We keep getting asked for a small motorised slide, a stepper-driven screw stage, by people who build lab instruments and small dispensing machines. They want one unit that bolts down and runs. Plan on 2,000 a year. It needs 80 mm of usable stroke, 227.5 N of rated thrust and 247.5 N peak at low speed, and 55 mm/s with a light load. Lying level it carries 23.2 kg. Some will stand it upright and lift 11 kg slowly, with half the rated thrust still in hand. Position should be good to 0.02 mm either way. It works indoors in the dry. The host machine guards the travel and holds an upright load when the power is off.

Without cables it has to fit in 220 x 50 x 60 mm and weigh under 1 kg. The host plate has M3 threads in two rows 26 mm apart, at 40 mm pitch, four to a row. The customer's tooling bolts on with four M3 on 32 x 25 mm. Keep the motor joint to the NEMA 14 face: 22 mm pilot, four M3 on a 26 mm square. Customers have 24 V bipolar chopper drivers set to 1.5 A a phase, and the stage may draw 17 W at most. They also need a home signal for an NPN input, 5 to 24 V.

We're a small-motor and machining shop. We can't make hardened rolling tracks, and final assembly is done by hand at a bench, so nothing should need skilled fitting to line up.

---

**What the thrust asks of the screw**

I start with the screw, because it fixes the motor. A 35 mm stepper of this length should hold about 0.14 N m, an estimate still to be tested. With a 2 mm lead and a ball nut at 90%, the peak thrust needs 247.5 x 0.002 / (2π x 0.9) = 0.088 N m, so there is a margin of 1.6. A plain nut on the same lead runs at about 37% and would need 0.21 N m, which the motor doesn't have. A 5 mm lead needs 0.22 N m even with balls. A 1 mm lead doubles the speed to 3,300 rpm. So it is a bought 8 x 2 ball screw, turning at 55 / 2 = 27.5 rev/s, or 1,650 rpm. A full step of 1.8° moves 0.01 mm.

The screw has two starts. Grooves 1 mm apart put two circuits of 2.75 turns into the length of one, and the nut body stays 12 mm long. At its 1.6 kN rating and rated thrust it lasts (1,600 / 227.5)³ = 348 million turns, or 3,500 h at top speed. Buckling is no concern: with a 7.4 mm root over 164 mm, the pinned limit is about 11 kN.

**Fitting motor and stroke into 220 mm**

A bought motor with a coupling is the obvious layout. The coupling and its clearances take about 25 mm, which brings the stage to 221 mm, and the screw still needs thrust bearings of its own. A motor beside the screw with a belt would be some 70 mm wide. We build motors, so I make the screw the motor's shaft. The rotor sits on its 6 mm journal between two 626 bearings, which also take the thrust.

The length then adds up simply. Between the uprights are 139 mm: 50 for the carriage, 4 for the nut's flange, 3 for its screw heads, and 82 of travel. That leaves 1 mm beyond each end of the 80 mm stroke. The end plate is 10 thick, the motor bracket 15 and the motor 31.5.

**Guide and frame**

Two round shafts beside the screw would crowd a 50 mm width, so one size 15 miniature rail lies under it, bought with its block. Tooling thrust acts 11 mm above the screw and puts 247.5 x 0.011 = 2.7 N m of pitch on the block.

Milling the frame from one block would turn about three quarters of it into chips. Instead, the base, end plate and bracket are milled from 6061-T6 flat bar and black anodised. Alignment comes from the machine: a shoulder 1.2 mm high sets the rail, and it is cut in the same set-up as the base's dowel holes. Two 3 mm dowels locate each upright and two M4 screws from below hold it.

The bracket takes the thrust 27 mm above its foot. Its two screws see 247.5 x 27 / 7.5 = 890 N together, and 1,430 N at stall; a single M4 of class 8.8 stands about 5 kN. As a plain 15 mm plate it bends 0.0024 mm at the axis; at 10 mm it would bend 0.008, a large share of 0.02.

The carriage, also milled 6061, is 50 x 34 x 22 mm. The nut has 0.1 mm of radial room in its 14.2 mm seat, so it finds its own centre before the flange is tightened. At the far end a 696 bearing steadies the screw's tip, which slides in it, so heat can lengthen the screw.

**A thrust path through a stepper**

Stall thrust is 0.14 x 2π x 0.9 / 0.002 = 396 N, and every piece in the path has to stand it. A push towards the motor runs through the screw's shoulder, the front inner ring and the brass rotor sleeve into the rear bearing, the rear cap and four M3 tie screws, at 99 N each. Four M3 mounting screws carry the same load on into the bracket. A pull runs through the end screw, washer, rear inner ring and sleeve into the front bearing and a threaded ring in the front cap.

Stall is 0.42 of a 626's static rating of 0.95 kN. In pure thrust a bearing this small should stay within 0.25, or 238 N. Rated thrust is close to that, and peak and stall exceed it, so angular-contact bearings must replace the 626s before release. With a thrust factor of about 1.2, rated thrust gives (2,340 / 273)³ = 630 million turns, so the nut wears out first.

A wave washer would yield under thrust and let the screw move, so the ring is rigid. It is set to about 85 N with the motor warm. A ball bearing pair unloads at roughly 2.8 times its preload, here 240 N. That covers rated thrust by only 5% and misses the peak, which takes at least 88 N. The ring's torque must be raised to suit the new bearings.

**The motor itself**

Fifty rotor teeth give 200 steps a turn. The air gap is 0.06 mm, so both caps centre on the ground stator bore by short spigots. The stator is 32 sheets of M400-50A electrical steel and the rotor 24, all 0.5 mm. At 64,000 and 48,000 sheets a year, stamping dies with interlocks are justified. The brass sleeve keeps the magnet's flux out of the steel screw.

The caps are die-cast A380, because the ring-shaped pocket for the end turns would be slow to mill; seats, spigots, faces and threads are machined afterwards. Two moulded PA6 insulators line the slots, and each pole is wound in place with 25 turns. At 1.5 A and about 1 ohm a phase, the copper loses 2 x 1.5² x 1 = 4.5 W.

At top speed the winding sees 50 x 27.5 = 1,375 Hz. With an estimated 1.4 mH, the inductance alone would take 18 V at full current, before back-EMF. On 24 V, full thrust and full speed therefore don't come together.

**Leads and home signal**

The motor cable enters a moulded cover on the motor's side through a rubber grommet. A crimped ferrule between two ribs takes the pull, so the solder joints don't. The joints lie on a small board whose tongue reaches out of the motor, clear of the coils. A slotted NPN photo sensor sits on the bracket, and a steel flag on the carriage can be set over 3 mm. The two plugs have different pitches and can't be swapped. Neither cable moves in use.

**Assembly and service**

The nut's flange is 27 mm wide and the bracket's bore 22, so the motor goes on the bracket before the nut goes on the screw. The rail is fixed to the base and the block slid onto it, then the whole drive is lowered onto the dowels. The flange screws are tightened with the carriage at the end plate, where a key has 82 mm of room. The host screws are reached from above by moving the carriage from one end to the other. The foot screws are underneath, so lifting the drive off means unbolting the stage first, and the screw comes out with the motor.

**Check against the brief**

- Stroke 80 mm: met, with 82 between stops.
- Thrust 227.5 and 247.5 N: to be tested at low speed; the estimated 0.14 N m covers the 0.088 needed. At peak, one warm bearing unloads and the other is over its thrust limit, so bearings and preload must change first.
- 55 mm/s: to be tested, at light thrust only.
- 23.2 kg level: 228 N on a block of a size rated in kilonewtons. Met for a centred load; an overhung one must be checked against the supplier's moment rating.
- 11 kg upright: about 110 N with the carriage, under half of 227.5. To be tested along with the thrust. The screw back-drives, so the load sinks without power unless the host holds it.
- 0.02 mm: to be tested. A C7 screw allows about 0.013 over 80 mm, and nut play and tilt come on top, as does 0.009 for every 10 K the screw warms. Only 0.007 is left for all that, and 10 K alone is more, so it takes a C5 screw, which allows about 0.005. The supplier must also state the play; if the sum is still over, the nut must be preloaded.
- 220 x 50 x 60 mm: met, 196 x 44 x 52.5 over screw heads, cover and sensor.
- Under 1 kg: met on an estimate of 0.83 kg with cables.
- 17 W: to be tested. Full thrust at full speed would be 12.5 W plus 4.5 in the copper; since the two don't coincide, there is some room for iron and friction losses.
- Host holes (26 x 40 mm), tooling holes (32 x 25), NEMA 14 face (22 pilot, 26 square), driver (1.5 A a phase) and home input (NPN, 5 to 24 V): met.
- No skilled fitting: to be tested on the first builds. Shoulder, dowels and floating nut do the lining up; the preload ring needs only a warm motor and a torque tool.

Three weak spots remain. Screw and rail lie open, which suits dry indoor use, but the host's guard must keep fingers and dirt out. At the motor end, the nut's screw heads strike only a narrow strip, about 1.5 mm, beside the bracket's bore, so that stop is for mishaps and not for homing. And plain PA6 next to the windings needs a temperature test before release.

design.py (build123d, millimetres) builds the pieces and their assembly, and ends with product, the parts list, where each made piece names the folder of its shop programs. Its other words: bodies: what moves as one, the first standing still; joins: how the copies of a body hold; joints: a tree, each at 0 in the pose drawn; stops: copies that meet at the end of a range; couples: gears, screws, belts and cables; cables: drawn only; order: each copy with the way it comes from, and how far; show: about six seconds of the product at work; stands: false if it is held, hung or bolted down; mounted: what a wall, door or bench holds; in_place: wound, tied or threaded where it sits; carries: the load of its use; yearly: how many are made in a year; spec: the ratings, loads, sizes and flows of such a product; drives: what moves each axis; tools: tool points with their payload; unit: two parts of one bought reducer or screw. Part 1 of 2:

FILE: design.py
"""Ball screw linear stage: NEMA 14 stepper with an integral 8 x 2 screw, size 15 guide, 80 mm stroke."""
from functools import cache
from math import cos, radians, sin, tan

from build123d import *


# Screws by thread size
PITCH = {1.6: 0.35, 2: 0.4, 3: 0.5, 4: 0.7}
CLEAR = {1.6: 1.8, 2: 2.4, 3: 3.4, 4: 4.5}
CBORE = {2: 5, 3: 6, 4: 8}
CAP_HEAD = {3: (5.5, 2.5), 4: (7, 3)}  # diameter, key
PAN_HEAD = {1.6: (3.2, 1.3), 2: (4, 1.6), 3: (5.6, 2.4)}  # diameter, height
DRILL_POINT, TAP_RUNOUT, MOUTH = 140, 3, 0.2  # run-out in pitches
EDGE, SEAT_LEAD, LEAD_IN = 0.25, 0.3, 0.5

# Base
WIDTH, BASE_L, BASE_T, AXIS_Z = 35, 164, 8, 35
HOLE_FIRST, HOLE_PITCH, HOLE_COUNT = 22, 40, 4
HOLE_XS = [HOLE_FIRST + k * HOLE_PITCH for k in range(HOLE_COUNT)]
MOUNT_Y, MOUNT_SINK = 13, 3.5
FOOT_SCREW_Y, FOOT_SINK, FOOT_THREAD = 6, 4.5, 8
DOWEL_D, DOWEL_L, DOWEL_Y, DOWEL_TIGHT, DOWEL_SLIP = 3, 8, 13, 2.98, 3.03
DOWEL_DEPTH, DOWEL_DRILL, REAM_RUNOUT = 4.3, 2.8, 0.7
DATUM_L, DATUM_W, DATUM_H = 135, 2, 1.2  # the shoulder that sets the rail in line with the dowels
FOOT_Z = BASE_T - AXIS_Z

# End plate
END_T, CROWN_R, SHOULDER_Z, NECK_R, SHOULDER_R = 10, 10, -7, 2.5, 2
END_SENSOR_X, END_SENSOR_Z, SIDE_THREAD, SIDE_MOUTH = 2.5, -15.5, 6, 0.4
END_HOLES = [(-4, -14), (4, -14)]
TIP_BEARING = (6, 15, 5)  # 696
TIP_SEAT, TIP_SEAT_D, TIP_RELIEF = 7, 14.985, 13

# Motor bracket; NEMA 14 face: pilot 22, four M3 on a 26 square
BRACKET_T, BRACKET_CORNER = 15, 1
# Mounting screw and tie screw end 1.25 apart; their lengths, the stack and both sinks stray 1.22 together
BRACKET_SINK, TIE_SINK = 6.25, 2
PILOT_D, PILOT_H, BOLT_SQUARE = 22, 2, 26
BOLTS = [(a * BOLT_SQUARE / 2, b * BOLT_SQUARE / 2) for a, b in ((1, 1), (-1, 1), (-1, -1), (1, -1))]
FOOT_XS = (END_T / 2, BASE_L - BRACKET_T / 2)

# Guide, miniature size 15: rail 15 x 10, block 32 wide and 16 high, four M3 on 20 x 25
RAIL_L, RAIL_W, RAIL_H, RAIL_SINK = 138, 15, 10, 4.5
RAIL_X = (END_T + BASE_L - BRACKET_T) / 2
BLOCK_L, BLOCK_W, BLOCK_H, BLOCK_THREAD = 25, 32, 16, 4.5
BLOCK_HOLES = [(x, y) for x in (-10, 10) for y in (-12.5, 12.5)]
BLOCK_LOW, BLOCK_LEG, BLOCK_SKIRT, BLOCK_STEP, LEG_Y, BLOCK_GAP = 4.3, 5.5, 8.3, 11.2, 14.5, 0.5
RETURN_L, RETURN_TOP, SEAL_T = 7.3, 15.4, 1.2
SEAL_SCREWS = [(-9.5, 12.3), (9.5, 12.3)]
TENON_Y, TENON_Z, TENON_D, TENON_L = 14.8, 5.1, 0.8, 1.5
RACE_Y, RACE_Z, RACE_D = 8, 7.5, 2.44
GUIDE_BALL, GUIDE_BALLS, TURN_R, RETURN_D = 2.38, 25, 2.2, 2.7

# Ball screw and nut: two starts give grooves 1 apart at a lead of 2
SCREW_D, LEAD, STARTS, THREAD_FROM, THREAD_TO = 8, 2, 2, -155, -8
BALL_CIRCLE_R, GROOVE_R, NUT_BALL = 4.12, 0.43, 0.8
TIP_L, TIP_PLAY, JOURNAL_PRESS, JOURNAL_THREAD, SHOULDER_D = 7, 0.01, 0.002, 6.5, 7.3
NUT_D, NUT_L, NUT_BORE = 14, 12, 8.3
FLANGE_D, FLANGE_T, FLANGE_FLATS, NUT_PCD, NUT_HOLE_ANGLES = 27, 4, 18, 21, (30, 150, 210, 330)
# Each start has a circuit of 2.75 loaded turns, with a deflector at both ends and a return bore in the nut's wall
CIRCUIT_Z, CIRCUIT_LEADS, CIRCUIT_BALLS, PICKUP_ANGLE = -6, 3, 100, 45
RETURN_BORE, RETURN_BEND, TONGUE_R, TONGUE_ANGLES = 0.9, 1, 0.38, (15, 45)
DEFLECTOR_FROM, DEFLECTOR_W, DEFLECTOR_H = 3.2, 5, 1.5
PICKUP_Z = LEAD * (CIRCUIT_LEADS / 2 - PICKUP_ANGLE / 360)

# Carriage
CARRIAGE_L, CARRIAGE_W, CARRIAGE_H, CARRIAGE_SINK = 50, 34, 22, 5.5
LOAD_HOLES = [(x, y) for x in (-16, 16) for y in (-12.5, 12.5)]
LOAD_THREAD, NUT_THREAD, FLAG_THREAD = 6, 7, 5
FREE_BORE, SPARE_PCD, SPARE_ANGLES, SPARE_THREAD = 18, 23, (45, 135, 225, 315), 5
NUT_SEAT, NUT_SEAT_D = 14, 14.2  # the nut floats until its flange is tightened
FLANGE_HEADS = 3
HOME_X = BASE_L - BRACKET_T - FLANGE_HEADS - FLANGE_T - CARRIAGE_L / 2  # the nut's screw heads are at the bracket
TRAVEL, STROKE = HOME_X - CARRIAGE_L / 2 - END_T, 80

# Flag, measured from the carriage's middle
# It is set from 0.5 back to 2.5 forward; fully forward, leg and blade are 0.5 short of the sensor at the hard stop
FLAG_T, FLAG_BEND_R, FLAG_H, FLAG_Z, FLAG_SCREW, FLAG_SCREWS = 0.8, 1.2, 6, -2.5, 2, (15, 21)
FLAG_FROM, FLAG_TO, FLAG_SLOT, FLAG_SLOT_W, FLAG_CORNER = 9, 25, (11.5, 22.5), 2.2, 1
BLADE_FROM, BEND_TO, BLADE_TO, BLADE_OUT, BLADE_TOP, FLAG_RELIEF = 24, 27.5, 31, 5.5, 3, 0.8
FAR_PAIRS = (0, 20)  # two more seats for a flag, on the far side
FLAG_HOLES = {-1: FLAG_SCREWS, 1: [shift - x for shift in FAR_PAIRS for x in FLAG_SCREWS]}

# Home sensor
SENSOR_X, SENSOR_Z, SENSOR_PITCH = -5.5, -0.5, 8
SENSOR_NOSE, SENSOR_TAIL, SENSOR_W, SENSOR_T, SLOT_W, SLOT_DEPTH = -13.5, 3.5, 13.4, 6, 5, 6
LENS_L, LENS_W, LENS_T, SENSOR_CABLE = 0.8, 4.4, 4.5, 2.8

# Motor; its z runs from the mounting face to the rear
FRONT_L, STACK_L, REAR_L, CAP_CORNER, STACK_CORNER = 8, 16, 7.5, 2.2, 5.3
MOTOR_L = FRONT_L + STACK_L + REAR_L
SHEET_T, POLES, POLE_TEETH, ROTOR_TEETH = 0.5, 8, 6, 50
BORE_D, SHOE_A, YOKE_A, POLE_W, SLOT_MOUTH, TIE_HOLE = 21, 11.7, 15.3, 3.2, 1, 3.2  # _A: from the axis to a flat
TOOTH_GAP, TOOTH_DEPTH, AIR_GAP = 0.78, 0.55, 0.06
ROTOR_D = BORE_D - 2 * AIR_GAP
LOCK_D, LOCK_H, LOCK_TIGHT, LOCK_RELIEF_D, LOCK_RELIEF = 1.5, 0.25, 0.02, 2, 0.5  # half-sheared interlocks
STATOR_LOCKS = [(15.5, 9.5), (-9.5, 15.5), (-15.5, -9.5), (9.5, -15.5)]
ROTOR_LOCKS = [(x, y) for x in (-5, 5) for y in (-5, 5)]
DRAFT_OUT, DRAFT_IN = 1.5, 4
POCKET_A, POCKET_DEPTH, POCKET_R, HUB_D = 15.7, 5, 1.5, 22
SPIGOT_D, SPIGOT_H, PILOT_PLAY, REAR_HOLE = BORE_D - 0.01, 0.7, 0.04, 13
NOTCH_W, NOTCH_DEPTH = 14, 4.8
MOTOR_BEARING = (6, 19, 6)  # 626, C 2.34 kN, C0 0.95 kN: rated thrust is 0.24 C0, stall 0.42 C0
SLEEVE_D, SLEEVE_L, SLEEVE_BORE, COLLAR_D, COLLAR_T, ROTOR_BORE = 8.96, 15, 5.99, 10, 0.75, 9
KEY_W, KEY_A, KEYWAY_W, KEYWAY_A = 2.5, 3.95, 2.52, 3.85
WASHER_D, WASHER_T, CLAMP_GAP, SUNK_HEAD = 9, 1.8, 0.5, 6.7
SEGMENT_SHEETS, MAGNET_D, MAGNET_BORE, MAGNET_T = 12, 19, 9.2, 1.5
RING_D, RING_PITCH, RING_THREAD, RING_NOSE, RING_BORE, RING_RECESS_D, RING_RECESS = 20, 0.75, 3, 18.4, 10, 16, 0.5
RING_TAPPED, RING_CORED, RING_CHAMFER, SPANNER_PCD, SPANNER_D, SPANNER_DEPTH = 4.2, 5.4, 0.5, 15, 1.6, 2
SLEEVE_Z = FRONT_L + (STACK_L - SLEEVE_L) / 2
BEARING_ZS = (SLEEVE_Z - MOTOR_BEARING[2], SLEEVE_Z + SLEEVE_L)
RING_L = PILOT_H + BEARING_ZS[0]
WASHER_Z = BEARING_ZS[1] + MOTOR_BEARING[2]
REAR_WALL, JOURNAL_END = MOTOR_L - WASHER_Z, WASHER_Z - CLAMP_GAP
MAGNET_Z = SLEEVE_Z + COLLAR_T + SEGMENT_SHEETS * SHEET_T

# Winding
LINER_PLAY, LINER_T, LINER_L, CHEEK_T, RIM_H, RIM_CORNER = 0.03, 0.75, 7.7, 0.8, 3, 2
COIL_BUILD, WIRE_D, CORE_D = 2, 0.4, 1.2
POSTS, POST_D, PEG_D, PEG_HEAD_D, PEG_HEAD_H = [(-4.9, -15.6), (4.9, -15.6)], 2, 1.2, 2, 0.4
BOARD_T, BOARD_W, BOARD_YS, TONGUE_W, PEG_HOLE = 0.8, 12.8, (-11.8, -17.2, -22.6), 9.4, 1.35
CORES = [(1.45, -0.45), (0.62, 0.5), (-0.62, 0.5), (-1.45, -0.45)]  # in the jacket
PAD_XS, WINDING_PAD_Y = (-3, -1, 1, 3), -18.7  # all joints lie on the tongue, outside the stack and 3 clear of the coils
COIL_R = (SHOE_A + YOKE_A) / 2
WIRE_HOLE = (PAD_XS[1], -COIL_R)

# Cable cover and grommet; x from the cover's front, z from the motor's side
COVER_AT, COVER_L, COVER_W, COVER_H, COVER_R = 17.5, 12.5, 25, 9, 1.2
EAR_H, HOOD_FOOT, HOOD_TOP, COVER_DRAFT = 4.5, 20.4, 13.2, 1
COVER_SCREWS = [(8.7, -9), (8.7, 9)]
COVER_WALL, ROOM_W, COVER_SEAT, COVER_THREAD, EAR_POCKET = 1.3, 11, 2.2, 7, 4.2
MOTOR_CABLE, CABLE_H, GROMMET_R, GROMMET_T = 4.9, 3.5, 5.4, 1.6
NECK_W, NECK_SQUEEZE, LIP_W, LIP_T = 7, 0.5, 8.2, 1.2
NECK_L = COVER_WALL + COVER_H * tan(radians(COVER_DRAFT))
FERRULE_X, FERRULE_FLATS, FERRULE_L, FERRULE_PLAY, JACKET_OUT = 3.8, 6.8, 2, 0.1, 0.3
RIB_T, RIB_SLOT, RIB_DRAFT = 0.9, 5, 0.5
JACKET_END = FERRULE_X + FERRULE_L + JACKET_OUT

# Plugs: length, width, height, ways, pitch. Neither fits the other's socket
KK_HOUSING, PH_HOUSING = (12.8, 10.7, 4.8, 4, 2.54), (6.9, 7.8, 3.5, 3, 2)

UP = (Align.CENTER, Align.CENTER, Align.MIN)
DOWN = (Align.CENTER, Align.CENTER, Align.MAX)
LEFT = (Align.MIN, Align.CENTER)


def polar(radius, angle):
    return radius * cos(radians(angle)), radius * sin(radians(angle))


def both(value):
    return -value, value


def turned(*outline):
    """A body of revolution about z through (radius, z) points."""
    with BuildPart() as body:
        with BuildSketch(Plane.XZ):
            with BuildLine():
                Polyline(*outline, close=True)
            make_face()
        revolve(axis=Axis.Z)
    return body.part


def point_length(d):
    return d / 2 / tan(radians(DRILL_POINT / 2))


def blind(d, depth, drill, runout, mouth=MOUTH):
    """A chamfered hole, tapped or reamed to d, with the drilled hole beyond it."""
    end = depth + runout
    return turned((0, 0), (d / 2 + mouth, 0), (d / 2, -mouth), (d / 2, -depth), (drill / 2, -depth), (drill / 2, -end), (0, -end - point_length(drill)))


def tapped(d, depth, mouth=MOUTH):
    return blind(d, depth, d - PITCH[d], TAP_RUNOUT * PITCH[d], mouth)


def dowel_hole(d):
    return blind(d, DOWEL_DEPTH, DOWEL_DRILL, REAM_RUNOUT)


def bored(d, depth, lead_in=MOUTH):
    """A flat-bottomed hole with a lead-in."""
    return turned((0, 0), (d / 2 + lead_in, 0), (d / 2, -lead_in), (d / 2, -depth), (0, -depth))


def facing(normal, points):
    """Places on a face, each with its z out of the metal."""
    return [Plane(origin=p, z_dir=normal).location for p in points]


def octagon(flat):
    with BuildSketch() as outline:
        RegularPolygon(flat, POLES, major_radius=False, rotation=180 / POLES)
    return outline.sketch


def motor_square(corner):
    with BuildSketch() as outline:
        Rectangle(WIDTH, WIDTH)
        chamfer(outline.vertices(), corner)
    return outline.sketch


# ---------------------------------------------------------------- frame and carriage

def rail_datum():
    with BuildSketch() as outline:
        with Locations((RAIL_X, (RAIL_W + DATUM_W) / 2)):
            SlotOverall(DATUM_L, DATUM_W)
    return outline.sketch


def make_base():
    with BuildPart() as base:
        with BuildSketch() as plan:
            Rectangle(BASE_L, WIDTH, align=LEFT)
            chamfer(plan.vertices(), EDGE)
        extrude(amount=BASE_T)
        chamfer(base.edges().filter_by(Plane.XY), EDGE)
        with BuildSketch(Plane.XY.offset(BASE_T)):
            add(rail_datum())
        extrude(amount=DATUM_H)
        with Locations(*[(x, 0, BASE_T) for x in HOLE_XS]):
            add(bored(3, BASE_T), mode=Mode.SUBTRACT)
        with Locations(*[(x, y, BASE_T) for x in HOLE_XS for y in both(MOUNT_Y)]):
            CounterBoreHole(CLEAR[3] / 2, CBORE[3] / 2, MOUNT_SINK)
        with Locations(*facing((0, 0, -1), [(x, y, 0) for x in FOOT_XS for y in both(FOOT_SCREW_Y)])):
            CounterBoreHole(CLEAR[4] / 2, CBORE[4] / 2, FOOT_SINK)
        with Locations(*[(x, y, BASE_T) for x in FOOT_XS for y in both(DOWEL_Y)]):
            add(dowel_hole(DOWEL_TIGHT), mode=Mode.SUBTRACT)
    return base.part


def end_plate_outline():
    with BuildSketch() as outline:
        with BuildLine():
            Polyline((CROWN_R, 0), (CROWN_R, SHOULDER_Z), (WIDTH / 2, SHOULDER_Z), (WIDTH / 2, FOOT_Z),
                     (-WIDTH / 2, FOOT_Z), (-WIDTH / 2, SHOULDER_Z), (-CROWN_R, SHOULDER_Z), (-CROWN_R, 0))
            ThreePointArc((-CROWN_R, 0), (0, CROWN_R), (CROWN_R, 0))
        make_face()
        for y, radius in ((CROWN_R, NECK_R), (WIDTH / 2, SHOULDER_R)):
            fillet([v for v in outline.vertices() if abs(abs(v.X) - y) + abs(v.Y - SHOULDER_Z) < 0.01], radius)
    return outline.sketch


def make_end_plate():
    """Origin: on the screw's axis, in the outer face."""
    with BuildPart() as plate:
        with BuildSketch(Plane.YZ):
            add(end_plate_outline())
        extrude(amount=END_T)
        chamfer(plate.faces().filter_by(Axis.X).edges(), EDGE)
        with Locations(Plane.YZ.offset(END_T)):
            add(bored(TIP_SEAT_D, TIP_SEAT, LEAD_IN), mode=Mode.SUBTRACT)  # N7
            Hole(TIP_RELIEF / 2)
            with Locations(*END_HOLES):
                add(bored(3, END_T), mode=Mode.SUBTRACT)
        with Locations(*facing((0, -1, 0), [(END_SENSOR_X, -WIDTH / 2, END_SENSOR_Z + z) for z in both(SENSOR_PITCH / 2)])):
            add(tapped(3, SIDE_THREAD, SIDE_MOUTH), mode=Mode.SUBTRACT)
        with Locations(*facing((0, 0, -1), [(END_T / 2, y, FOOT_Z) for y in both(FOOT_SCREW_Y)])):
            add(tapped(4, FOOT_THREAD), mode=Mode.SUBTRACT)
        with Locations(*facing((0, 0, -1), [(END_T / 2, y, FOOT_Z) for y in both(DOWEL_Y)])):
            add(dowel_hole(DOWEL_SLIP), mode=Mode.SUBTRACT)
    return plate.part


def bracket_outline():
    with BuildSketch() as outline:
        with Locations((0, FOOT_Z)):
            Rectangle(WIDTH, WIDTH / 2 - FOOT_Z, align=(Align.CENTER, Align.MIN))
        chamfer(outline.vertices().group_by(Axis.Y)[-1], BRACKET_CORNER)
    return outline.sketch


def make_motor_bracket():
    """Origin: on the screw's axis, in the motor's face."""
    with BuildPart() as bracket:
        with BuildSketch(Plane.YZ):
            add(bracket_outline())
        extrude(amount=-BRACKET_T)
        chamfer(bracket.faces().filter_by(Axis.X).edges(), EDGE)
        with Locations(Plane.YZ):
            Hole(PILOT_D / 2)  # H7
        chamfer(bracket.edges().filter_by(GeomType.CIRCLE), LEAD_IN)
        with Locations(*facing((-1, 0, 0), [(-BRACKET_T, y, z) for y, z in BOLTS])):
            CounterBoreHole(CLEAR[3] / 2, CBORE[3] / 2, BRACKET_SINK)
        with Locations(*facing((0, -1, 0), [(SENSOR_X, -WIDTH / 2, SENSOR_Z + z) for z in both(SENSOR_PITCH / 2)])):
            add(bored(3, WIDTH / 2), mode=Mode.SUBTRACT)
        with Locations(*facing((0, 0, -1), [(-BRACKET_T / 2, y, FOOT_Z) for y in both(FOOT_SCREW_Y)])):
            add(tapped(4, FOOT_THREAD), mode=Mode.SUBTRACT)
        with Locations(*facing((0, 0, -1), [(-BRACKET_T / 2, y, FOOT_Z) for y in both(DOWEL_Y)])):
            add(dowel_hole(DOWEL_SLIP), mode=Mode.SUBTRACT)
    return bracket.part


def make_carriage():
    """Origin: its middle, on the screw's axis."""
    with BuildPart() as carriage:
        with BuildSketch() as plan:
            Rectangle(CARRIAGE_L, CARRIAGE_W)
            chamfer(plan.vertices(), EDGE)
        extrude(amount=CARRIAGE_H / 2, both=True)
        chamfer(carriage.faces().filter_by(Axis.Z).edges(), EDGE)
        with Locations(Plane.XY.offset(CARRIAGE_H / 2)):
            with Locations(*BLOCK_HOLES):
                CounterBoreHole(CLEAR[3] / 2, CBORE[3] / 2, CARRIAGE_SINK)
            with Locations(*LOAD_HOLES):
                add(tapped(3, LOAD_THREAD), mode=Mode.SUBTRACT)
        with Locations(Plane.YZ.offset(CARRIAGE_L / 2)):
            add(bored(NUT_SEAT_D, NUT_SEAT, LEAD_IN), mode=Mode.SUBTRACT)
            with Locations(*[polar(NUT_PCD / 2, a) for a in NUT_HOLE_ANGLES]):
                add(tapped(3, NUT_THREAD), mode=Mode.SUBTRACT)
        with Locations(Plane.ZY.offset(CARRIAGE_L / 2)):
            add(bored(FREE_BORE, CARRIAGE_L - NUT_SEAT, EDGE), mode=Mode.SUBTRACT)
            with Locations(*[polar(SPARE_PCD / 2, a) for a in SPARE_ANGLES]):
                add(tapped(3, SPARE_THREAD), mode=Mode.SUBTRACT)
        for side, xs in FLAG_HOLES.items():
            with Locations(*facing((0, side, 0), [(x, side * CARRIAGE_W / 2, FLAG_Z) for x in xs])):
                add(tapped(FLAG_SCREW, FLAG_THREAD), mode=Mode.SUBTRACT)
    return carriage.part


def flag_plate_outline():
    """The slotted leg. Only the stub that the bend starts from passes the carriage's end, and it enters the sensor's slot."""
    root = BLADE_TOP - FLAG_T - FLAG_BEND_R
    notch, top = BLADE_FROM - FLAG_RELIEF, FLAG_H / 2
    with BuildSketch() as outline:
        with BuildLine():
            Polyline((notch, root), (notch, top), (FLAG_FROM, top), (FLAG_FROM, -top), (FLAG_TO, -top),
                     (FLAG_TO, 0), (BEND_TO, 0), (BEND_TO, root), (BLADE_FROM, root))
            SagittaArc((BLADE_FROM, root), (notch, root), FLAG_RELIEF / 2)
        make_face()
        fillet(outline.vertices().group_by(Axis.X)[0], FLAG_CORNER)
        fillet(outline.vertices().group_by(Axis.X)[-2], FLAG_CORNER / 2)
        with Locations((sum(FLAG_SLOT) / 2, 0)):
            SlotOverall(FLAG_SLOT[1] - FLAG_SLOT[0], FLAG_SLOT_W, mode=Mode.SUBTRACT)
    return outline.sketch


def make_flag():
    """Origin: on the carriage's side, level with the screws. The level blade cuts the sensor's upright beam."""
    outer = FLAG_BEND_R + FLAG_T
    with BuildPart() as flag:
        with BuildSketch(Plane.XZ):
            add(flag_plate_outline())
        extrude(amount=FLAG_T)
        with BuildSketch(Plane.YZ.offset(BLADE_FROM)):
            with Locations((-outer, BLADE_TOP - outer)):
                Circle(outer)
                Circle(FLAG_BEND_R, mode=Mode.SUBTRACT)
                Rectangle(outer, outer, align=Align.MIN, mode=Mode.INTERSECT)
        extrude(amount=BEND_TO - BLADE_FROM)
        with BuildSketch(Plane.XY.offset(BLADE_TOP)):
            with Locations((BLADE_FROM, -BLADE_OUT)):
                Rectangle(BLADE_TO - BLADE_FROM, BLADE_OUT - outer, align=Align.MIN)
        extrude(amount=-FLAG_T)
    return flag.part


# ---------------------------------------------------------------- motor

def cap_pocket(length):
    """The drafted ring-shaped room for the end turns, round the bearing hub."""
    slope = POCKET_DEPTH * tan(radians(DRAFT_IN))
    with BuildPart() as pocket:
        with BuildSketch(Plane.XY.offset(length)) as rim:
            add(octagon(POCKET_A))
            fillet(rim.vertices(), RIM_CORNER)
        extrude(amount=-POCKET_DEPTH)
        draft(pocket.faces().filter_by(Axis.Z, reverse=True), Plane.XY.offset(length), -DRAFT_IN)
        with Locations((0, 0, length)):
            Cone(HUB_D / 2 + slope, HUB_D / 2, POCKET_DEPTH, align=DOWN, mode=Mode.SUBTRACT)
        fillet(pocket.faces().sort_by(Axis.Z)[0].edges(), POCKET_R)
    return pocket.part


def cap_outside(length, stock=0):
    """The drafted square of a cap, widest at the stator."""
    with BuildPart() as body:
        with BuildSketch(Plane.XY.offset(length)):
            add(motor_square(CAP_CORNER))
        extrude(amount=-length - stock)
        draft(body.faces().filter_by(Axis.Z, reverse=True), Plane.XY.offset(length), -DRAFT_OUT)
    return body.part


def spigot(length):
    """Centres a cap in the stator's bore."""
    r, top = SPIGOT_D / 2, length + SPIGOT_H
    return turned((0, length), (r, length), (r, top - EDGE), (r - EDGE, top), (0, top))


def board_notch():
    lean = NOTCH_DEPTH * tan(radians(DRAFT_OUT))
    with BuildPart() as notch:
        with BuildSketch(Plane.XZ.offset(SHOE_A + POCKET_R)):
            Polygon((-NOTCH_W / 2, REAR_L), (lean - NOTCH_W / 2, REAR_L - NOTCH_DEPTH), (NOTCH_W / 2 - lean, REAR_L - NOTCH_DEPTH), (NOTCH_W / 2, REAR_L), align=None)
        extrude(amount=WIDTH / 2 - SHOE_A)
    return notch.part


def make_front_cap():
    """Origin: in the mounting face; the pilot points to -z."""
    with BuildPart() as cap:
        add(cap_outside(FRONT_L))
        add(cap_pocket(FRONT_L), mode=Mode.SUBTRACT)
        add(spigot(FRONT_L))
        Cylinder((PILOT_D - PILOT_PLAY) / 2, PILOT_H, align=DOWN)
        chamfer(cap.edges().sort_by(Axis.Z)[0], EDGE)
        with Locations((0, 0, FRONT_L + SPIGOT_H)):
            add(bored(MOTOR_BEARING[1], FRONT_L, SEAT_LEAD), mode=Mode.SUBTRACT)  # H7
        with Locations(Plane.YX.offset(PILOT_H)):
            add(bored(RING_D - RING_PITCH, RING_CORED), mode=Mode.SUBTRACT)
            add(bored(RING_D, RING_TAPPED), mode=Mode.SUBTRACT)
        with Locations(*BOLTS):
            Hole(3 / 2)  # M3: mounting screws from the front, tie screws from the rear
        with Locations(*[(-x, y, FRONT_L) for x, y in STATOR_LOCKS]):
            Cylinder(LOCK_RELIEF_D / 2, LOCK_RELIEF, align=DOWN, mode=Mode.SUBTRACT)  # room for the first sheet's pegs
    return cap.part


def make_rear_cap():
    """Origin: in the rear face; z points to the stator."""
    with BuildPart() as cap:
        add(cap_outside(REAR_L))
        chamfer(cap.faces().sort_by(Axis.Z)[0].edges(), EDGE)
        add(cap_pocket(REAR_L), mode=Mode.SUBTRACT)
        add(board_notch(), mode=Mode.SUBTRACT)
        add(spigot(REAR_L))
        with Locations((0, 0, REAR_L + SPIGOT_H)):
            add(bored(MOTOR_BEARING[1], REAR_L + SPIGOT_H - REAR_WALL, SEAT_LEAD), mode=Mode.SUBTRACT)  # H7
            Hole(REAR_HOLE / 2)
        with Locations(Plane.YX):
            with Locations(*BOLTS):
                CounterBoreHole(CLEAR[3] / 2, CBORE[3] / 2, TIE_SINK)
        with Locations(*facing((0, -1, 0), [(y, -WIDTH / 2, MOTOR_L - COVER_AT - x) for x, y in COVER_SCREWS])):
            Cylinder(1, COVER_THREAD, align=DOWN, mode=Mode.SUBTRACT)  # M2, through into the pocket
    return cap.part


def winding_slots(inset, mouths=True):
    """The eight slots between the poles, drawn in by inset."""
    with BuildSketch() as slots:
        add(octagon(YOKE_A - inset))
        add(octagon(SHOE_A + inset), mode=Mode.SUBTRACT)
        with PolarLocations(0, POLES):
            Rectangle(YOKE_A, POLE_W + 2 * inset, align=LEFT, mode=Mode.SUBTRACT)
        if mouths:
            with PolarLocations(SHOE_A, POLES, 180 / POLES):
                Rectangle(YOKE_A - BORE_D / 2, SLOT_MOUTH)
    return slots.sketch


def stator_bore(d):
    """The bore with the gaps between the pole teeth, which have the rotor's pitch."""
    step = 360 / ROTOR_TEETH
    with BuildSketch() as bore:
        Circle(d / 2)
        for gap in range(POLE_TEETH - 1):
            with PolarLocations(BORE_D / 2, POLES, (gap + 1 - POLE_TEETH / 2) * step):
                SlotOverall(2 * TOOTH_DEPTH, TOOTH_GAP)
    return bore.sketch


def interlocked(flat, places):
    """A lamination with half-shears: each peg is pressed into the pit of the next sheet."""
    with BuildPart() as sheet:
        extrude(flat, amount=SHEET_T)
        with Locations(*places):
            with Locations((0, 0, SHEET_T)):
                Cylinder((LOCK_D + LOCK_TIGHT) / 2, LOCK_H, align=UP)
            Cylinder(LOCK_D / 2, LOCK_H, align=UP, mode=Mode.SUBTRACT)
    return sheet.part


def make_stator_lamination():
    with BuildSketch() as flat:
        add(motor_square(STACK_CORNER))
        add(winding_slots(0), mode=Mode.SUBTRACT)
        add(stator_bore(BORE_D), mode=Mode.SUBTRACT)
        with Locations(*BOLTS):
            Circle(TIE_HOLE / 2, mode=Mode.SUBTRACT)
    return interlocked(flat.sketch, STATOR_LOCKS)


def rotor_outline(d):
    with BuildSketch() as outline:
        Circle(d / 2)
        with PolarLocations(ROTOR_D / 2, ROTOR_TEETH, 90 / ROTOR_TEETH):
            SlotOverall(2 * TOOTH_DEPTH, TOOTH_GAP, mode=Mode.SUBTRACT)
    return outline.sketch


def rotor_bore():
    with BuildSketch() as bore:
        Circle(ROTOR_BORE / 2)
        with Locations((KEY_A, 0)):
            Rectangle(ROTOR_BORE, KEY_W, align=LEFT, mode=Mode.SUBTRACT)
    return bore.sketch


def make_rotor_lamination():
    """The key lies a quarter of a pitch off a tooth, so two packs with their pits toward the magnet are half a pitch apart."""
    with BuildSketch() as flat:
        add(rotor_outline(ROTOR_D))
        add(rotor_bore(), mode=Mode.SUBTRACT)
    return interlocked(flat.sketch, ROTOR_LOCKS)


@cache
def make_front_insulator():
    """Origin: on the stack's face. Liners reach into the slots; rim and pole flanges hold the end turns."""
    inside = LINER_PLAY + LINER_T
    with BuildPart() as insulator:
        with BuildSketch() as cheek:
            add(octagon(YOKE_A - LINER_PLAY))
            fillet(cheek.vertices(), RIM_CORNER)
            add(octagon(SHOE_A + LINER_PLAY), mode=Mode.SUBTRACT)
            add(winding_slots(inside), mode=Mode.SUBTRACT)
        extrude(amount=RIM_H)
        with BuildSketch(Plane.XY.offset(CHEEK_T)):
            add(octagon(YOKE_A - inside))
            add(octagon(SHOE_A + inside), mode=Mode.SUBTRACT)
        extrude(amount=RIM_H, mode=Mode.SUBTRACT)
        with BuildSketch(Plane.YX):
            add(winding_slots(LINER_PLAY, mouths=False))
            add(winding_slots(inside), mode=Mode.SUBTRACT)
        extrude(amount=LINER_L, taper=0.5)
    return insulator.part


def make_rear_insulator(staked=True):
    """The front insulator with two posts, whose pegs are heat-staked over the lead board."""
    head, high = (PEG_HEAD_D, PEG_HEAD_H) if staked else (PEG_D, PEG_HEAD_H * (PEG_HEAD_D / PEG_D) ** 2)
    with BuildPart() as insulator:
        add(make_front_insulator())
        with Locations(*POSTS):
            Cylinder(POST_D / 2, RIM_H, align=UP)
            Cylinder(PEG_D / 2, RIM_H + BOARD_T, align=UP)
            with Locations((0, 0, RIM_H + BOARD_T)):
                Cylinder(head / 2, high, align=UP)
    return insulator.part


def make_coil():
    """Five layers of five turns on the pole along x. Origin: on the axis, in the middle of the stack."""
    inside = LINER_PLAY + LINER_T
    wide, long = POLE_W + 2 * inside, STACK_L + 2 * CHEEK_T
    with BuildPart() as coil:
        with BuildSketch(Plane.YZ.offset(SHOE_A + inside + LINER_PLAY)):
            RectangleRounded(wide + 2 * COIL_BUILD, long + 2 * COIL_BUILD, COIL_BUILD)
            Rectangle(wide, long, mode=Mode.SUBTRACT)
        extrude(amount=YOKE_A - SHOE_A - 2 * (inside + LINER_PLAY))
    return coil.part


def board_outline():
    inner, step, outer = BOARD_YS
    half = [(BOARD_W / 2, inner), (BOARD_W / 2, step), (TONGUE_W / 2, step), (TONGUE_W / 2, outer)]
    with BuildSketch() as outline:
        Polygon(*[(-x, y) for x, y in half], *half[::-1], align=None)
        fillet(outline.vertices(), 0.8)
    return outline.sketch


def make_lead_board():
    with BuildPart() as board:
        with BuildSketch():
            add(board_outline())
            with Locations(*POSTS, WIRE_HOLE):
                Circle(PEG_HOLE / 2, mode=Mode.SUBTRACT)
        extrude(amount=BOARD_T)
    return board.part


def make_rotor_sleeve():
    """Brass keeps the magnet's flux out of the screw; the keyway clocks both packs and carries their torque."""
    with BuildPart() as sleeve:
        Cylinder(SLEEVE_D / 2, SLEEVE_L, align=UP)
        Cylinder(COLLAR_D / 2, COLLAR_T, align=UP)
        chamfer(sleeve.edges().sort_by(Axis.Z)[-1], SEAT_LEAD)
        Hole(SLEEVE_BORE / 2)
        chamfer(sleeve.edges().filter_by(GeomType.CIRCLE).group_by(SortBy.RADIUS)[0], SEAT_LEAD)
        with BuildSketch():
            with Locations((KEYWAY_A, 0)):
                Rectangle(COLLAR_D, KEYWAY_W, align=LEFT)
        extrude(amount=SLEEVE_L, mode=Mode.SUBTRACT)
    return sleeve.part


def make_end_washer():
    """Its screw centres it, and clamps both inner rings and the sleeve against the ball screw's shoulder."""
    with BuildPart() as washer:
        Cylinder(WASHER_D / 2, WASHER_T, align=UP)
        with Locations((0, 0, WASHER_T)):
            CounterSinkHole(CLEAR[3] / 2, SUNK_HEAD / 2, counter_sink_angle=90)
    return washer.part


def make_magnet():
    with BuildPart() as magnet:
        Cylinder(MAGNET_D / 2, MAGNET_T, align=UP)
        Hole(MAGNET_BORE / 2)
    return magnet.part


def make_preload_ring():
    """M20 x 0.75. Its nose bears on the front bearing's outer ring only, and rigidly: a spring would give under the thrust."""
    with BuildPart() as nut:
        Cylinder(RING_D / 2, RING_THREAD, align=UP)
        chamfer(nut.edges().sort_by(Axis.Z)[0], RING_CHAMFER)
        Cylinder(RING_NOSE / 2, RING_L, align=UP)
        chamfer(nut.edges().filter_by(GeomType.CIRCLE).group_by(SortBy.RADIUS)[-1].sort_by(Axis.Z)[-1], RING_CHAMFER)
        with Locations((0, 0, RING_L)):
            CounterBoreHole(RING_BORE / 2, RING_RECESS_D / 2, RING_RECESS)
        with Locations(*[(x, 0) for x in both(SPANNER_PCD / 2)]):
            Cylinder(SPANNER_D / 2, SPANNER_DEPTH, align=UP, mode=Mode.SUBTRACT)
    return nut.part


def arch(width, x, length):
    """A U about the motor cable, standing on the motor's side."""
    with BuildPart() as body:
        with BuildSketch(Plane.YZ.offset(x)):
            with BuildLine():
                foot = width / 2 + CABLE_H * tan(radians(COVER_DRAFT))
                Polyline((width / 2, CABLE_H), (foot, 0), (-foot, 0), (-width / 2, CABLE_H))
                ThreePointArc((-width / 2, CABLE_H), (0, CABLE_H + width / 2), (width / 2, CABLE_H))
            make_face()
        extrude(amount=length)
    return body.part


def cover_room():
    """The room for the cores and the board's tongue, the grommet's slot, and a pocket under each ear. Two ribs shut the ferrule in."""
    high = COVER_H - COVER_WALL
    root = RIB_T / 2 + high * tan(radians(RIB_DRAFT))
    with BuildPart() as room:
        with Locations((COVER_L / 2, 0)):
            Box(COVER_L - 2 * COVER_WALL, ROOM_W, high, align=UP)
        draft(room.faces().filter_by(Axis.Z, reverse=True), Plane.XY, COVER_DRAFT)
        fillet([e for e in room.edges() if e.center().Z > 0.1], COVER_R / 2)
        with BuildSketch(Plane.XZ):
            with Locations(*[(FERRULE_X + FERRULE_L / 2 + x, 0) for x in both((FERRULE_L + RIB_T) / 2 + FERRULE_PLAY)]):
                Polygon((-RIB_T / 2, 0), (RIB_T / 2, 0), (root, high), (-root, high), align=None)
        extrude(amount=ROOM_W, both=True, mode=Mode.SUBTRACT)
        add(arch(RIB_SLOT, 0, COVER_L - 2 * COVER_WALL))
        with Locations(*[(COVER_WALL + EAR_POCKET / 2, y) for _, y in COVER_SCREWS]):
            Cone(EAR_POCKET / 2, EAR_POCKET / 2 - 0.1, EAR_H - COVER_WALL, align=UP)
        add(arch(NECK_W, -COVER_WALL, 3 * COVER_WALL))
    return room.part


def make_cable_cover():
    with BuildPart() as cover:
        with BuildSketch(Plane.YZ):
            top = COVER_W / 2 - EAR_H * tan(radians(COVER_DRAFT))
            half = [(COVER_W / 2, 0), (top, EAR_H), (HOOD_FOOT / 2, EAR_H), (HOOD_TOP / 2, COVER_H)]
            Polygon(*half, *[(-y, z) for y, z in half[::-1]], align=None)
        extrude(amount=COVER_L)
        draft(cover.faces().filter_by(Axis.X), Plane.XY, COVER_DRAFT)
        fillet([e for e in cover.edges() if abs(e.center().Z - EAR_H / 2) < 0.1], COVER_R)
        fillet([e for e in cover.faces().sort_by(Axis.X)[-1].edges() if e.center().Z > EAR_H + 0.1], COVER_R)
        add(cover_room(), mode=Mode.SUBTRACT)
        with Locations(*[(x, y, COVER_SEAT) for x, y in COVER_SCREWS]):
            Cone(CBORE[2] / 2, CBORE[2] / 2 + COVER_H * tan(radians(COVER_DRAFT)), COVER_H, align=UP, mode=Mode.SUBTRACT)
            Hole(CLEAR[2] / 2)
    return cover.part


def make_grommet():
    """Its neck sits in the cover's slot, which squeezes it on the cable's jacket."""
    with BuildPart() as grommet:
        add(arch(2 * GROMMET_R, -GROMMET_T, GROMMET_T))
        fillet([e for e in grommet.faces().sort_by(Axis.X)[0].edges() if e.center().Z > 0.1], 0.5)
        add(arch(NECK_W + NECK_SQUEEZE, 0, NECK_L))
        add(arch(LIP_W, NECK_L, LIP_T))
        with Locations(*facing((1, 0, 0), [(0, 0, CABLE_H)])):
            Hole(MOTOR_CABLE / 2)
    return grommet.part


# ---------------------------------------------------------------- bought units

@cache
def ball_groove():
    """One right-handed turn of the ball track."""
    with BuildPart() as groove:
        with BuildLine() as path:
            Helix(LEAD, LEAD, BALL_CIRCLE_R)
        with BuildSketch(Plane.XZ):
            with Locations((BALL_CIRCLE_R, 0)):
                Circle(GROOVE_R)
        sweep(path=path.line, is_frenet=True)
    return groove.part


def make_ball_screw():
    """In the motor's coordinates. The motor journal is js5, soft and tapped M3; the tip slides in its bearing."""
    tip, journal, end = (TIP_BEARING[0] - TIP_PLAY) / 2, (MOTOR_BEARING[0] + JOURNAL_PRESS) / 2, JOURNAL_END
    groove, nose = ball_groove(), THREAD_FROM - TIP_L
    with BuildPart() as screw:
        with Locations((0, 0, THREAD_FROM)):
            Cylinder(SCREW_D / 2, THREAD_TO - THREAD_FROM, align=UP, rotation=(0, 0, 90))
        with Locations(*[(0, 0, z) for z in range(THREAD_FROM - LEAD, THREAD_TO + 1, LEAD // STARTS)]):
            add(groove, mode=Mode.SUBTRACT)
        add([turned((0, nose), (tip - LEAD_IN, nose), (tip, nose + LEAD_IN), (tip, THREAD_FROM), (0, THREAD_FROM)),
             turned((0, THREAD_TO), (SHOULDER_D / 2, THREAD_TO), (SHOULDER_D / 2, BEARING_ZS[0]), (journal, BEARING_ZS[0]),
                    (journal, end - SEAT_LEAD), (journal - SEAT_LEAD, end), (0, end))])
        with Locations((0, 0, end)):
            add(tapped(3, JOURNAL_THREAD), mode=Mode.SUBTRACT)
    return screw.part


def return_path():
    """Half of a return: off the track along its tangent, round a bend, and down the nut's wall to the circuit's middle."""
    corner = (BALL_CIRCLE_R / cos(radians(PICKUP_ANGLE)), 0)
    with BuildLine() as path:
        FilletPolyline((*polar(BALL_CIRCLE_R, -PICKUP_ANGLE), PICKUP_Z), (*corner, PICKUP_Z), (*corner, 0), radius=RETURN_BEND)
    return path.wire()


def return_way():
    path = return_path()
    with BuildPart() as way:
        with BuildSketch(Plane(origin=path @ 0, x_dir=(0, 0, 1), z_dir=path % 0)):
            Circle(RETURN_BORE / 2)
        sweep(path=path)
    return way.part


def deflector_window():
    with BuildPart() as window:
        with BuildSketch(Plane.XY.offset(PICKUP_Z)):
            with PolarLocations(DEFLECTOR_FROM, 1, -PICKUP_ANGLE):
                Rectangle(NUT_D / 2, DEFLECTOR_W, align=Align.MIN)
        extrude(amount=DEFLECTOR_H)
    return window.part


CIRCUITS = [Location((0, 0, CIRCUIT_Z), (0, 0, k * 360 / STARTS)) for k in range(STARTS)]
CIRCUIT_ENDS = [circuit * Rot(a, 0, 0) for circuit in CIRCUITS for a in (0, 180)]


def make_ball_nut():
    """Origin: in the flange's seating face."""
    groove, window, way = ball_groove(), deflector_window(), return_way()
    with BuildPart() as nut:
        with BuildSketch():
            Circle(FLANGE_D / 2)
            Rectangle(FLANGE_FLATS, 2 * FLANGE_D, mode=Mode.INTERSECT)
            with Locations(*[polar(NUT_PCD / 2, a + 90) for a in NUT_HOLE_ANGLES]):
                Circle(CLEAR[3] / 2, mode=Mode.SUBTRACT)
        extrude(amount=FLANGE_T)
        chamfer(nut.faces().sort_by(Axis.Z)[-1].outer_wire().edges(), EDGE)
        Cylinder(NUT_D / 2, NUT_L, align=DOWN)
        chamfer(nut.edges().sort_by(Axis.Z)[0], LEAD_IN)
        Cylinder(NUT_BORE / 2, 3 * NUT_L, rotation=(0, 0, 90), mode=Mode.SUBTRACT)
        with Locations(*[(0, 0, z) for z in range(-NUT_L - LEAD, FLANGE_T + 1, LEAD // STARTS)]):
            add(groove, mode=Mode.SUBTRACT)
        with Locations(*CIRCUIT_ENDS):
            add(window, mode=Mode.SUBTRACT)
            add(way, mode=Mode.SUBTRACT)
    return nut.part


def make_deflector():
    """Its tongue fills the screw's groove and scoops the balls into the return. Origin: on the axis, in the circuit's middle."""
    window, way = deflector_window(), return_way()
    tip, heel = TONGUE_ANGLES
    with BuildPart() as tongue:
        with BuildLine() as path:
            Helix(LEAD, LEAD * (heel - tip) / 360, BALL_CIRCLE_R)
        with BuildSketch(Plane.XZ):
            with Locations((BALL_CIRCLE_R, 0)):
                Circle(TONGUE_R)
        sweep(path=path.line, is_frenet=True)
    with BuildPart() as deflector:
        add(window)
        Cylinder(NUT_D / 2 - MOUTH, NUT_L, rotation=(0, 0, 180), mode=Mode.INTERSECT)
        Cylinder(NUT_BORE / 2, NUT_L, rotation=(0, 0, 180), mode=Mode.SUBTRACT)
        with Locations(Location((0, 0, PICKUP_Z + LEAD * tip / 360), (0, 0, tip - PICKUP_ANGLE))):
            add(tongue.part)
        add(way, mode=Mode.SUBTRACT)
    return deflector.part


def make_nut_balls():
    """Both closed circuits, in the nut's coordinates: the balls under load, and those on their way back."""
    back = return_path()
    loaded = Location((0, 0, -PICKUP_Z), (0, 0, PICKUP_ANGLE)) * Helix(LEAD, 2 * PICKUP_Z, BALL_CIRCLE_R)
    track = Wire([*loaded.edges(), *back.edges(), *(Rot(180, 0, 0) * back).edges()])
    with BuildPart() as balls:
        with Locations(*CIRCUITS):
            with Locations(*[track @ (k / CIRCUIT_BALLS) for k in range(CIRCUIT_BALLS)]):
                Sphere(NUT_BALL / 2)
    return balls.part


def rail_section(gap=0):
    with BuildSketch() as section:
        Rectangle(RAIL_W + 2 * gap, RAIL_H + gap, align=(Align.CENTER, Align.MIN))
        chamfer(section.vertices(), 0.5)
        with Locations(*[(y, RACE_Z) for y in both(RACE_Y)]):
            Circle(RACE_D / 2 - gap, mode=Mode.SUBTRACT)
    return section.sketch


def make_rail():
    """Origin: the middle of its underside."""
    with BuildPart() as rail:
        with BuildSketch(Plane.YZ):
            add(rail_section())
            with Locations(*[(y, RACE_Z) for y in both(RACE_Y)]):
                Rectangle(RACE_D + 0.6, 0.7, mode=Mode.SUBTRACT)  # grease groove
        extrude(amount=RAIL_L / 2, both=True)
        with Locations(*[(x - RAIL_X, 0, RAIL_H) for x in HOLE_XS]):
            add(bored(CBORE[3], RAIL_SINK), mode=Mode.SUBTRACT)
            Hole(3.5 / 2)
    return rail.part


def make_guide_block():
    """Origin: under its middle, at the rail's underside."""
    side, land = BLOCK_W / 2, RAIL_W / 2 + 1
    half = [(LEG_Y, BLOCK_LEG), (LEG_Y, BLOCK_SKIRT), (side - 0.3, BLOCK_SKIRT), (side - 0.3, BLOCK_STEP), (side, BLOCK_STEP),
            (side, BLOCK_H), (land, BLOCK_H), (land, RETURN_TOP)]
    with BuildPart() as block:
        with BuildSketch(Plane.YZ):
            Polygon(*half, *[(-y, z) for y, z in half[::-1]], align=None)
            Rectangle(RAIL_W + BLOCK_GAP, 2 * (RAIL_H + BLOCK_GAP), mode=Mode.SUBTRACT)
            for at, d in ((RACE_Y, RACE_D), (RACE_Y + 2 * TURN_R, RETURN_D)):
                with Locations(*[(y, RACE_Z) for y in both(at)]):
                    Circle(d / 2, mode=Mode.SUBTRACT)
        extrude(amount=BLOCK_L / 2, both=True)
        with Locations(*[(x, y, BLOCK_H) for x, y in BLOCK_HOLES]):
            add(bored(3, BLOCK_THREAD), mode=Mode.SUBTRACT)
        for end in both(1):
            with Locations(*facing((end, 0, 0), [(end * BLOCK_L / 2, y, z) for y, z in SEAL_SCREWS])):
                add(bored(1.6, BLOCK_THREAD), mode=Mode.SUBTRACT)
    return block.part


def block_end_outline(gap):
    with BuildSketch() as outline:
        with Locations((0, BLOCK_LOW)):
            Rectangle(BLOCK_W - 0.6, RETURN_TOP - BLOCK_LOW, align=(Align.CENTER, Align.MIN))
        chamfer(outline.vertices().group_by(Axis.Y)[-1], 1)
        add(rail_section(gap), mode=Mode.SUBTRACT)
        with Locations(*SEAL_SCREWS):
            Circle(CLEAR[1.6] / 2, mode=Mode.SUBTRACT)
        with Locations((0, (RAIL_H + RETURN_TOP) / 2)):
            Circle(0.75, mode=Mode.SUBTRACT)  # lubrication port
    return outline.sketch


def make_return_cap():
    """Origin: at the steel body's end. Two half rings turn the balls round."""
    with BuildPart() as cap:
        with BuildSketch(Plane.YZ):
            add(block_end_outline(BLOCK_GAP / 2))
        extrude(amount=RETURN_L)
        with Locations(*[(0, y, RACE_Z) for y in both(RACE_Y + TURN_R)]):
            Torus(TURN_R, RETURN_D / 2, rotation=(0, 0, 180), mode=Mode.SUBTRACT)
        with Locations(*facing((1, 0, 0), [(0, y, TENON_Z) for y in both(TENON_Y)])):
            Cylinder(TENON_D / 2, TENON_L, align=UP, mode=Mode.SUBTRACT)
    return cap.part


def make_end_seal():
    with BuildPart() as seal:
        with BuildSketch(Plane.YZ):
            add(block_end_outline(0.05))
        extrude(amount=SEAL_T)
    return seal.part


def make_ball_retainer():
    """The plastic strip under one leg of the block; its pins sit in the return caps."""
    inner, outer = (RAIL_W + BLOCK_GAP) / 2, BLOCK_W / 2 - 0.3
    with BuildPart() as strip:
        with BuildSketch(Plane.YZ):
            Polygon((inner, BLOCK_LOW), (outer, BLOCK_LOW), (outer, BLOCK_SKIRT), (LEG_Y, BLOCK_SKIRT), (LEG_Y, BLOCK_LEG), (inner, BLOCK_LEG), align=None)
        extrude(amount=BLOCK_L / 2, both=True)
        with Locations(*facing((1, 0, 0), [(0, TENON_Y, TENON_Z)])):
            Cylinder(TENON_D / 2, BLOCK_L + 2 * TENON_L)
    return strip.part


def make_guide_balls():
    """One circuit: along the rail, round a return cap, and back through the block."""
    with BuildSketch(Plane.XY.offset(RACE_Z)) as track:
        with Locations((0, RACE_Y + TURN_R)):
            SlotCenterToCenter(BLOCK_L, 2 * TURN_R)
    with BuildPart() as balls:
        with Locations(*[track.sketch.wire() @ (k / GUIDE_BALLS) for k in range(GUIDE_BALLS)]):
            Sphere(GUIDE_BALL / 2)
    return balls.part


def bearing_rings(bore, outside, width):
    """The inner ring, and the outer ring with balls and shields."""
    split, lip, r = (bore + 0.32 * (outside - bore)) / 2, outside / 2 - 1.2, outside / 2
    race = [(split, width / 2 + 1), (split - 0.4, width / 2 + 0.4), (split - 0.4, width / 2 - 0.4), (split, width / 2 - 1)]
    inner = turned((bore / 2, 0), (bore / 2, width), (split, width), *race, (split, 0))
    outer = turned((lip, 0.3), (lip, 0), (r - 0.2, 0), (r, 0.2), (r, width - 0.2), (r - 0.2, width), (lip, width), (lip, width - 0.3),
                   *[(x + 0.02, z) for x, z in ((split, width - 0.3), *race, (split, 0.3))])
    return inner, outer


def make_sensor_lens():
    with BuildPart() as lens:
        with Locations((SENSOR_NOSE + SLOT_DEPTH + LENS_L / 2, 0, SENSOR_T)):
            Box(LENS_L, LENS_W, LENS_T, align=DOWN)
    return lens.part


def make_home_sensor():
    """Origin: between its screws, on the bracket's side."""
    with BuildPart() as sensor:
        with BuildSketch() as plan:
            with Locations((SENSOR_NOSE, 0)):
                Rectangle(SENSOR_TAIL - SENSOR_NOSE, SENSOR_W, align=LEFT)
                Rectangle(SLOT_DEPTH, SLOT_W, align=LEFT, mode=Mode.SUBTRACT)
            fillet(plan.vertices().group_by(Axis.X)[-1], 1.5)
            chamfer(plan.vertices().group_by(Axis.X)[0], 0.3)
            with Locations(*[(0, y) for y in both(SENSOR_PITCH / 2)]):
                Circle(3.2 / 2, mode=Mode.SUBTRACT)
        extrude(amount=SENSOR_T)
        add(make_sensor_lens(), mode=Mode.SUBTRACT)
        with Locations((-0.5, 0, SENSOR_T)):
            Box(1.5, SENSOR_PITCH, 0.6, align=DOWN, mode=Mode.SUBTRACT)
        with Locations(*facing((1, 0, 0), [(SENSOR_TAIL, 0, SENSOR_T / 2)])):
            Cone(2, 1.6, 1, align=UP)
    return sensor.part


def make_ferrule():
    """Crimped on the jacket. The cover's ribs take pull and push; a flat lies on the motor's side against twist."""
    with BuildPart() as ferrule:
        with BuildSketch():
            RegularPolygon(FERRULE_FLATS / 2, 6, major_radius=False, rotation=30)
            Circle(MOTOR_CABLE / 2, mode=Mode.SUBTRACT)
        extrude(amount=FERRULE_L)
    return ferrule.part


def crimp_housing(length, width, height, ways, pitch):
    """With a polarising rib; the cable enters at the origin."""
    with BuildPart() as plug:
        with BuildSketch(Plane.YZ):
            RectangleRounded(width, height, 0.6)
        extrude(amount=length)
        with Locations((length * 0.7, 0, height / 2)):
            Box(length * 0.6, 2, 1, align=UP)
        with BuildSketch(Plane.YZ.offset(length)):
            with GridLocations(pitch, 0, ways, 1):
                Rectangle(pitch / 2, pitch / 2)
        extrude(amount=-length / 2, mode=Mode.SUBTRACT)
    return plug.part


def make_plug():
    return crimp_housing(*KK_HOUSING)


def make_sensor_plug():
    return crimp_housing(*PH_HOUSING)


def shank(d, length):
    return (0, -length), (0.38 * d, -length), (d / 2, 0.12 * d - length), (d / 2, 0)

@cache
def make_cap_screw(d, length):
    head, key = CAP_HEAD[d]
    with BuildPart() as screw:
        add(turned(*shank(d, length), (head / 2, 0), (head / 2, 0.9 * d), (0.45 * head, d), (0, d)))
        with BuildSketch(Plane.XY.offset(d)):
            RegularPolygon(key / 2, 6, major_radius=False)
        extrude(amount=-0.55 * d, mode=Mode.SUBTRACT)
    return screw.part


def make_end_screw():
    """Countersunk M3 x 8."""
    with BuildPart() as screw:
        add(turned(*shank(3, 8)[:3], (1.5, 1.5 - SUNK_HEAD / 2), (SUNK_HEAD / 2, 0), (0, 0)))
        with BuildSketch():
            RegularPolygon(1, 6, major_radius=False)
        extrude(amount=-1.3, mode=Mode.SUBTRACT)
    return screw.part


@cache
def make_pan_screw(d, length):
    head, high = PAN_HEAD[d]
    with BuildPart() as screw:
        with BuildSketch(Plane.XZ):
            with BuildLine():
                Polyline((0.29 * head, high), (0, high), *shank(d, length), (head / 2, 0), (head / 2, 0.45 * high))
                SagittaArc((head / 2, 0.45 * high), (0.29 * head, high), -0.04 * head)
            make_face()
        revolve(axis=Axis.Z)
        for plane in (Plane.XZ, Plane.YZ):
            with BuildSketch(plane):
                Polygon((-0.27 * head, high), (-0.1 * head, 0.4 * high), (0.1 * head, 0.4 * high), (0.27 * head, high), align=None)
            extrude(amount=0.06 * head, both=True, mode=Mode.SUBTRACT)
    return screw.part


# ---------------------------------------------------------------- places

TO_MOTOR, TO_TIP, TO_NEAR, TO_FLOOR = (0, 90, 0), (0, -90, 0), (90, 0, 0), (180, 0, 0)
NUT_Z = HOME_X + CARRIAGE_L / 2 - BASE_L
TIP_Z = END_T - TIP_SEAT - BASE_L
BOARD_Z = FRONT_L + STACK_L + RIM_H
STACK_SHEETS = round(STACK_L / SHEET_T)
BLOCK = Location((HOME_X, 0, BASE_T))
BLOCK_ENDS = [BLOCK * Rot(0, 0, a) for a in (0, 180)]
SENSOR = Location((BASE_L + SENSOR_X, -WIDTH / 2, AXIS_Z + SENSOR_Z), TO_NEAR)
COVER = Location((BASE_L + COVER_AT, -WIDTH / 2, AXIS_Z), TO_NEAR)
FLAG = Location((HOME_X, -CARRIAGE_W / 2, AXIS_Z + FLAG_Z))
MOTOR_PLUG, SENSOR_PLUG = Location((218, -70, KK_HOUSING[2] / 2), (0, 0, -20)), Location((224, -57, PH_HOUSING[2] / 2))


def axial(z, way=TO_MOTOR, turn=0):
    """A place on the screw's axis, z behind the motor's mounting face."""
    return Location((BASE_L + z, 0, AXIS_Z), way) * Rot(0, 0, turn)


if __name__ == "__main__":
    stator_sheet, rotor_sheet, coil = make_stator_lamination(), make_rotor_lamination(), make_coil()
    motor_inner, motor_outer = bearing_rings(*MOTOR_BEARING)
    tip_inner, tip_outer = bearing_rings(*TIP_BEARING)
    return_cap, end_seal, retainer, guide_balls = make_return_cap(), make_end_seal(), make_ball_retainer(), make_guide_balls()
    deflector = make_deflector()
    dowel = turned((0, 0), (DOWEL_D / 2 - 0.3, 0), (DOWEL_D / 2, 0.3), (DOWEL_D / 2, DOWEL_L - 0.3), (DOWEL_D / 2 - 0.3, DOWEL_L), (0, DOWEL_L))
    assembly = Compound(children=[
        Location((0, 0, 0)) * make_base(),  # Base-1
        Location((0, 0, AXIS_Z)) * make_end_plate(),  # End plate-1
        Location((BASE_L, 0, AXIS_Z)) * make_motor_bracket(),  # Motor bracket-1
        *[Location((x, y, BASE_T - DOWEL_L / 2)) * dowel for x in FOOT_XS for y in both(DOWEL_Y)],  # Dowel
        *[Location((x, y, FOOT_SINK), TO_FLOOR) * make_cap_screw(4, 10) for x in FOOT_XS for y in both(FOOT_SCREW_Y)],  # Foot screw
        Location((RAIL_X, 0, BASE_T)) * make_rail(),  # Rail-1
        *[Location((x, 0, BASE_T + RAIL_H - RAIL_SINK)) * make_cap_screw(3, 12) for x in HOLE_XS],  # Rail screw
        BLOCK * make_guide_block(),  # Guide block-1
        *[end * Pos(BLOCK_L / 2, 0, 0) * return_cap for end in BLOCK_ENDS],  # Return cap
        *[end * Pos(BLOCK_L / 2 + RETURN_L, 0, 0) * end_seal for end in BLOCK_ENDS],  # End seal
        *[end * Location((BLOCK_L / 2 + RETURN_L + SEAL_T, y, z), TO_MOTOR) * make_pan_screw(1.6, 12) for end in BLOCK_ENDS for y, z in SEAL_SCREWS],  # Seal screw
        *[side * retainer for side in BLOCK_ENDS],  # Ball retainer
        *[side * guide_balls for side in BLOCK_ENDS],  # Guide balls
        Location((HOME_X, 0, AXIS_Z)) * make_carriage(),  # Carriage-1
        *[Location((HOME_X + x, y, AXIS_Z + CARRIAGE_H / 2 - CARRIAGE_SINK)) * make_cap_screw(3, 20) for x, y in BLOCK_HOLES],  # Carriage screw
        FLAG * make_flag(),  # Flag-1
        *[FLAG * Location((x, -FLAG_T, 0), TO_NEAR) * make_pan_screw(FLAG_SCREW, 5) for x in FLAG_SCREWS],  # Flag screw
        axial(0) * make_ball_screw(),  # Ball screw-1
        axial(NUT_Z) * make_ball_nut(),  # Ball nut-1
        *[axial(NUT_Z) * end * deflector for end in CIRCUIT_ENDS],  # Deflector
        axial(NUT_Z) * make_nut_balls(),  # Nut balls-1
        *[axial(NUT_Z + FLANGE_T) * Pos(polar(NUT_PCD / 2, a + 90)) * make_cap_screw(3, 10) for a in NUT_HOLE_ANGLES],  # Flange screw
        axial(TIP_Z) * tip_inner,  # Tip bearing inner-1
        axial(TIP_Z) * tip_outer,  # Tip bearing outer-1
        axial(0) * make_front_cap(),  # Front cap-1
        axial(-PILOT_H) * make_preload_ring(),  # Preload ring-1
        *[axial(BRACKET_SINK - BRACKET_T, TO_TIP) * Pos(p) * make_cap_screw(3, 12) for p in BOLTS],  # Mounting screw
        *[axial(FRONT_L + (k + 1) * SHEET_T, TO_TIP) * stator_sheet for k in range(STACK_SHEETS)],  # Stator lamination
        axial(FRONT_L, TO_TIP) * make_front_insulator(),  # Front insulator-1
        axial(FRONT_L + STACK_L) * make_rear_insulator(),  # Rear insulator-1
        *[axial(FRONT_L + STACK_L / 2, turn=k * 360 / POLES) * coil for k in range(POLES)],  # Coil
        axial(BOARD_Z) * make_lead_board(),  # Lead board-1
        axial(MOTOR_L, TO_TIP) * make_rear_cap(),  # Rear cap-1
        *[axial(MOTOR_L - TIE_SINK) * Pos(p) * make_pan_screw(3, 25) for p in BOLTS],  # Tie screw
        *[axial(z) * motor_inner for z in BEARING_ZS],  # Rotor bearing inner
        *[axial(z) * motor_outer for z in BEARING_ZS],  # Rotor bearing outer
        axial(SLEEVE_Z) * make_rotor_sleeve(),  # Rotor sleeve-1
        *[axial(SLEEVE_Z + COLLAR_T + (k + 1) * SHEET_T, TO_TIP, 180) * rotor_sheet for k in range(SEGMENT_SHEETS)],  # Rotor lamination
        axial(MAGNET_Z) * make_magnet(),  # Magnet-1
        *[axial(MAGNET_Z + MAGNET_T + k * SHEET_T) * rotor_sheet for k in range(SEGMENT_SHEETS)],  # Rotor lamination
        axial(WASHER_Z) * make_end_washer(),  # End washer-1
        axial(WASHER_Z + WASHER_T) * make_end_screw(),  # End screw-1
        COVER * make_cable_cover(),  # Cable cover-1
        COVER * make_grommet(),  # Grommet-1
        COVER * Location((FERRULE_X, 0, CABLE_H), TO_MOTOR) * make_ferrule(),  # Ferrule-1
        *[COVER * Pos(x, y, COVER_SEAT) * make_pan_screw(2, 6) for x, y in COVER_SCREWS],  # Cover screw
        SENSOR * make_home_sensor(),  # Home sensor-1
        SENSOR * make_sensor_lens(),  # Indicator lens-1
        *[SENSOR * Pos(0, y, SENSOR_T) * make_pan_screw(3, 12) for y in both(SENSOR_PITCH / 2)],  # Sensor screw
        MOTOR_PLUG * make_plug(),  # Plug-1
        SENSOR_PLUG * make_sensor_plug(),  # Sensor plug-1
    ])


def copies(name, count, first=1):
    return [f"{name}-{k}" for k in range(first, first + count)]


def spot(place, x, y, z):
    return [round(v, 2) for v in (place * Pos(x, y, z)).position]
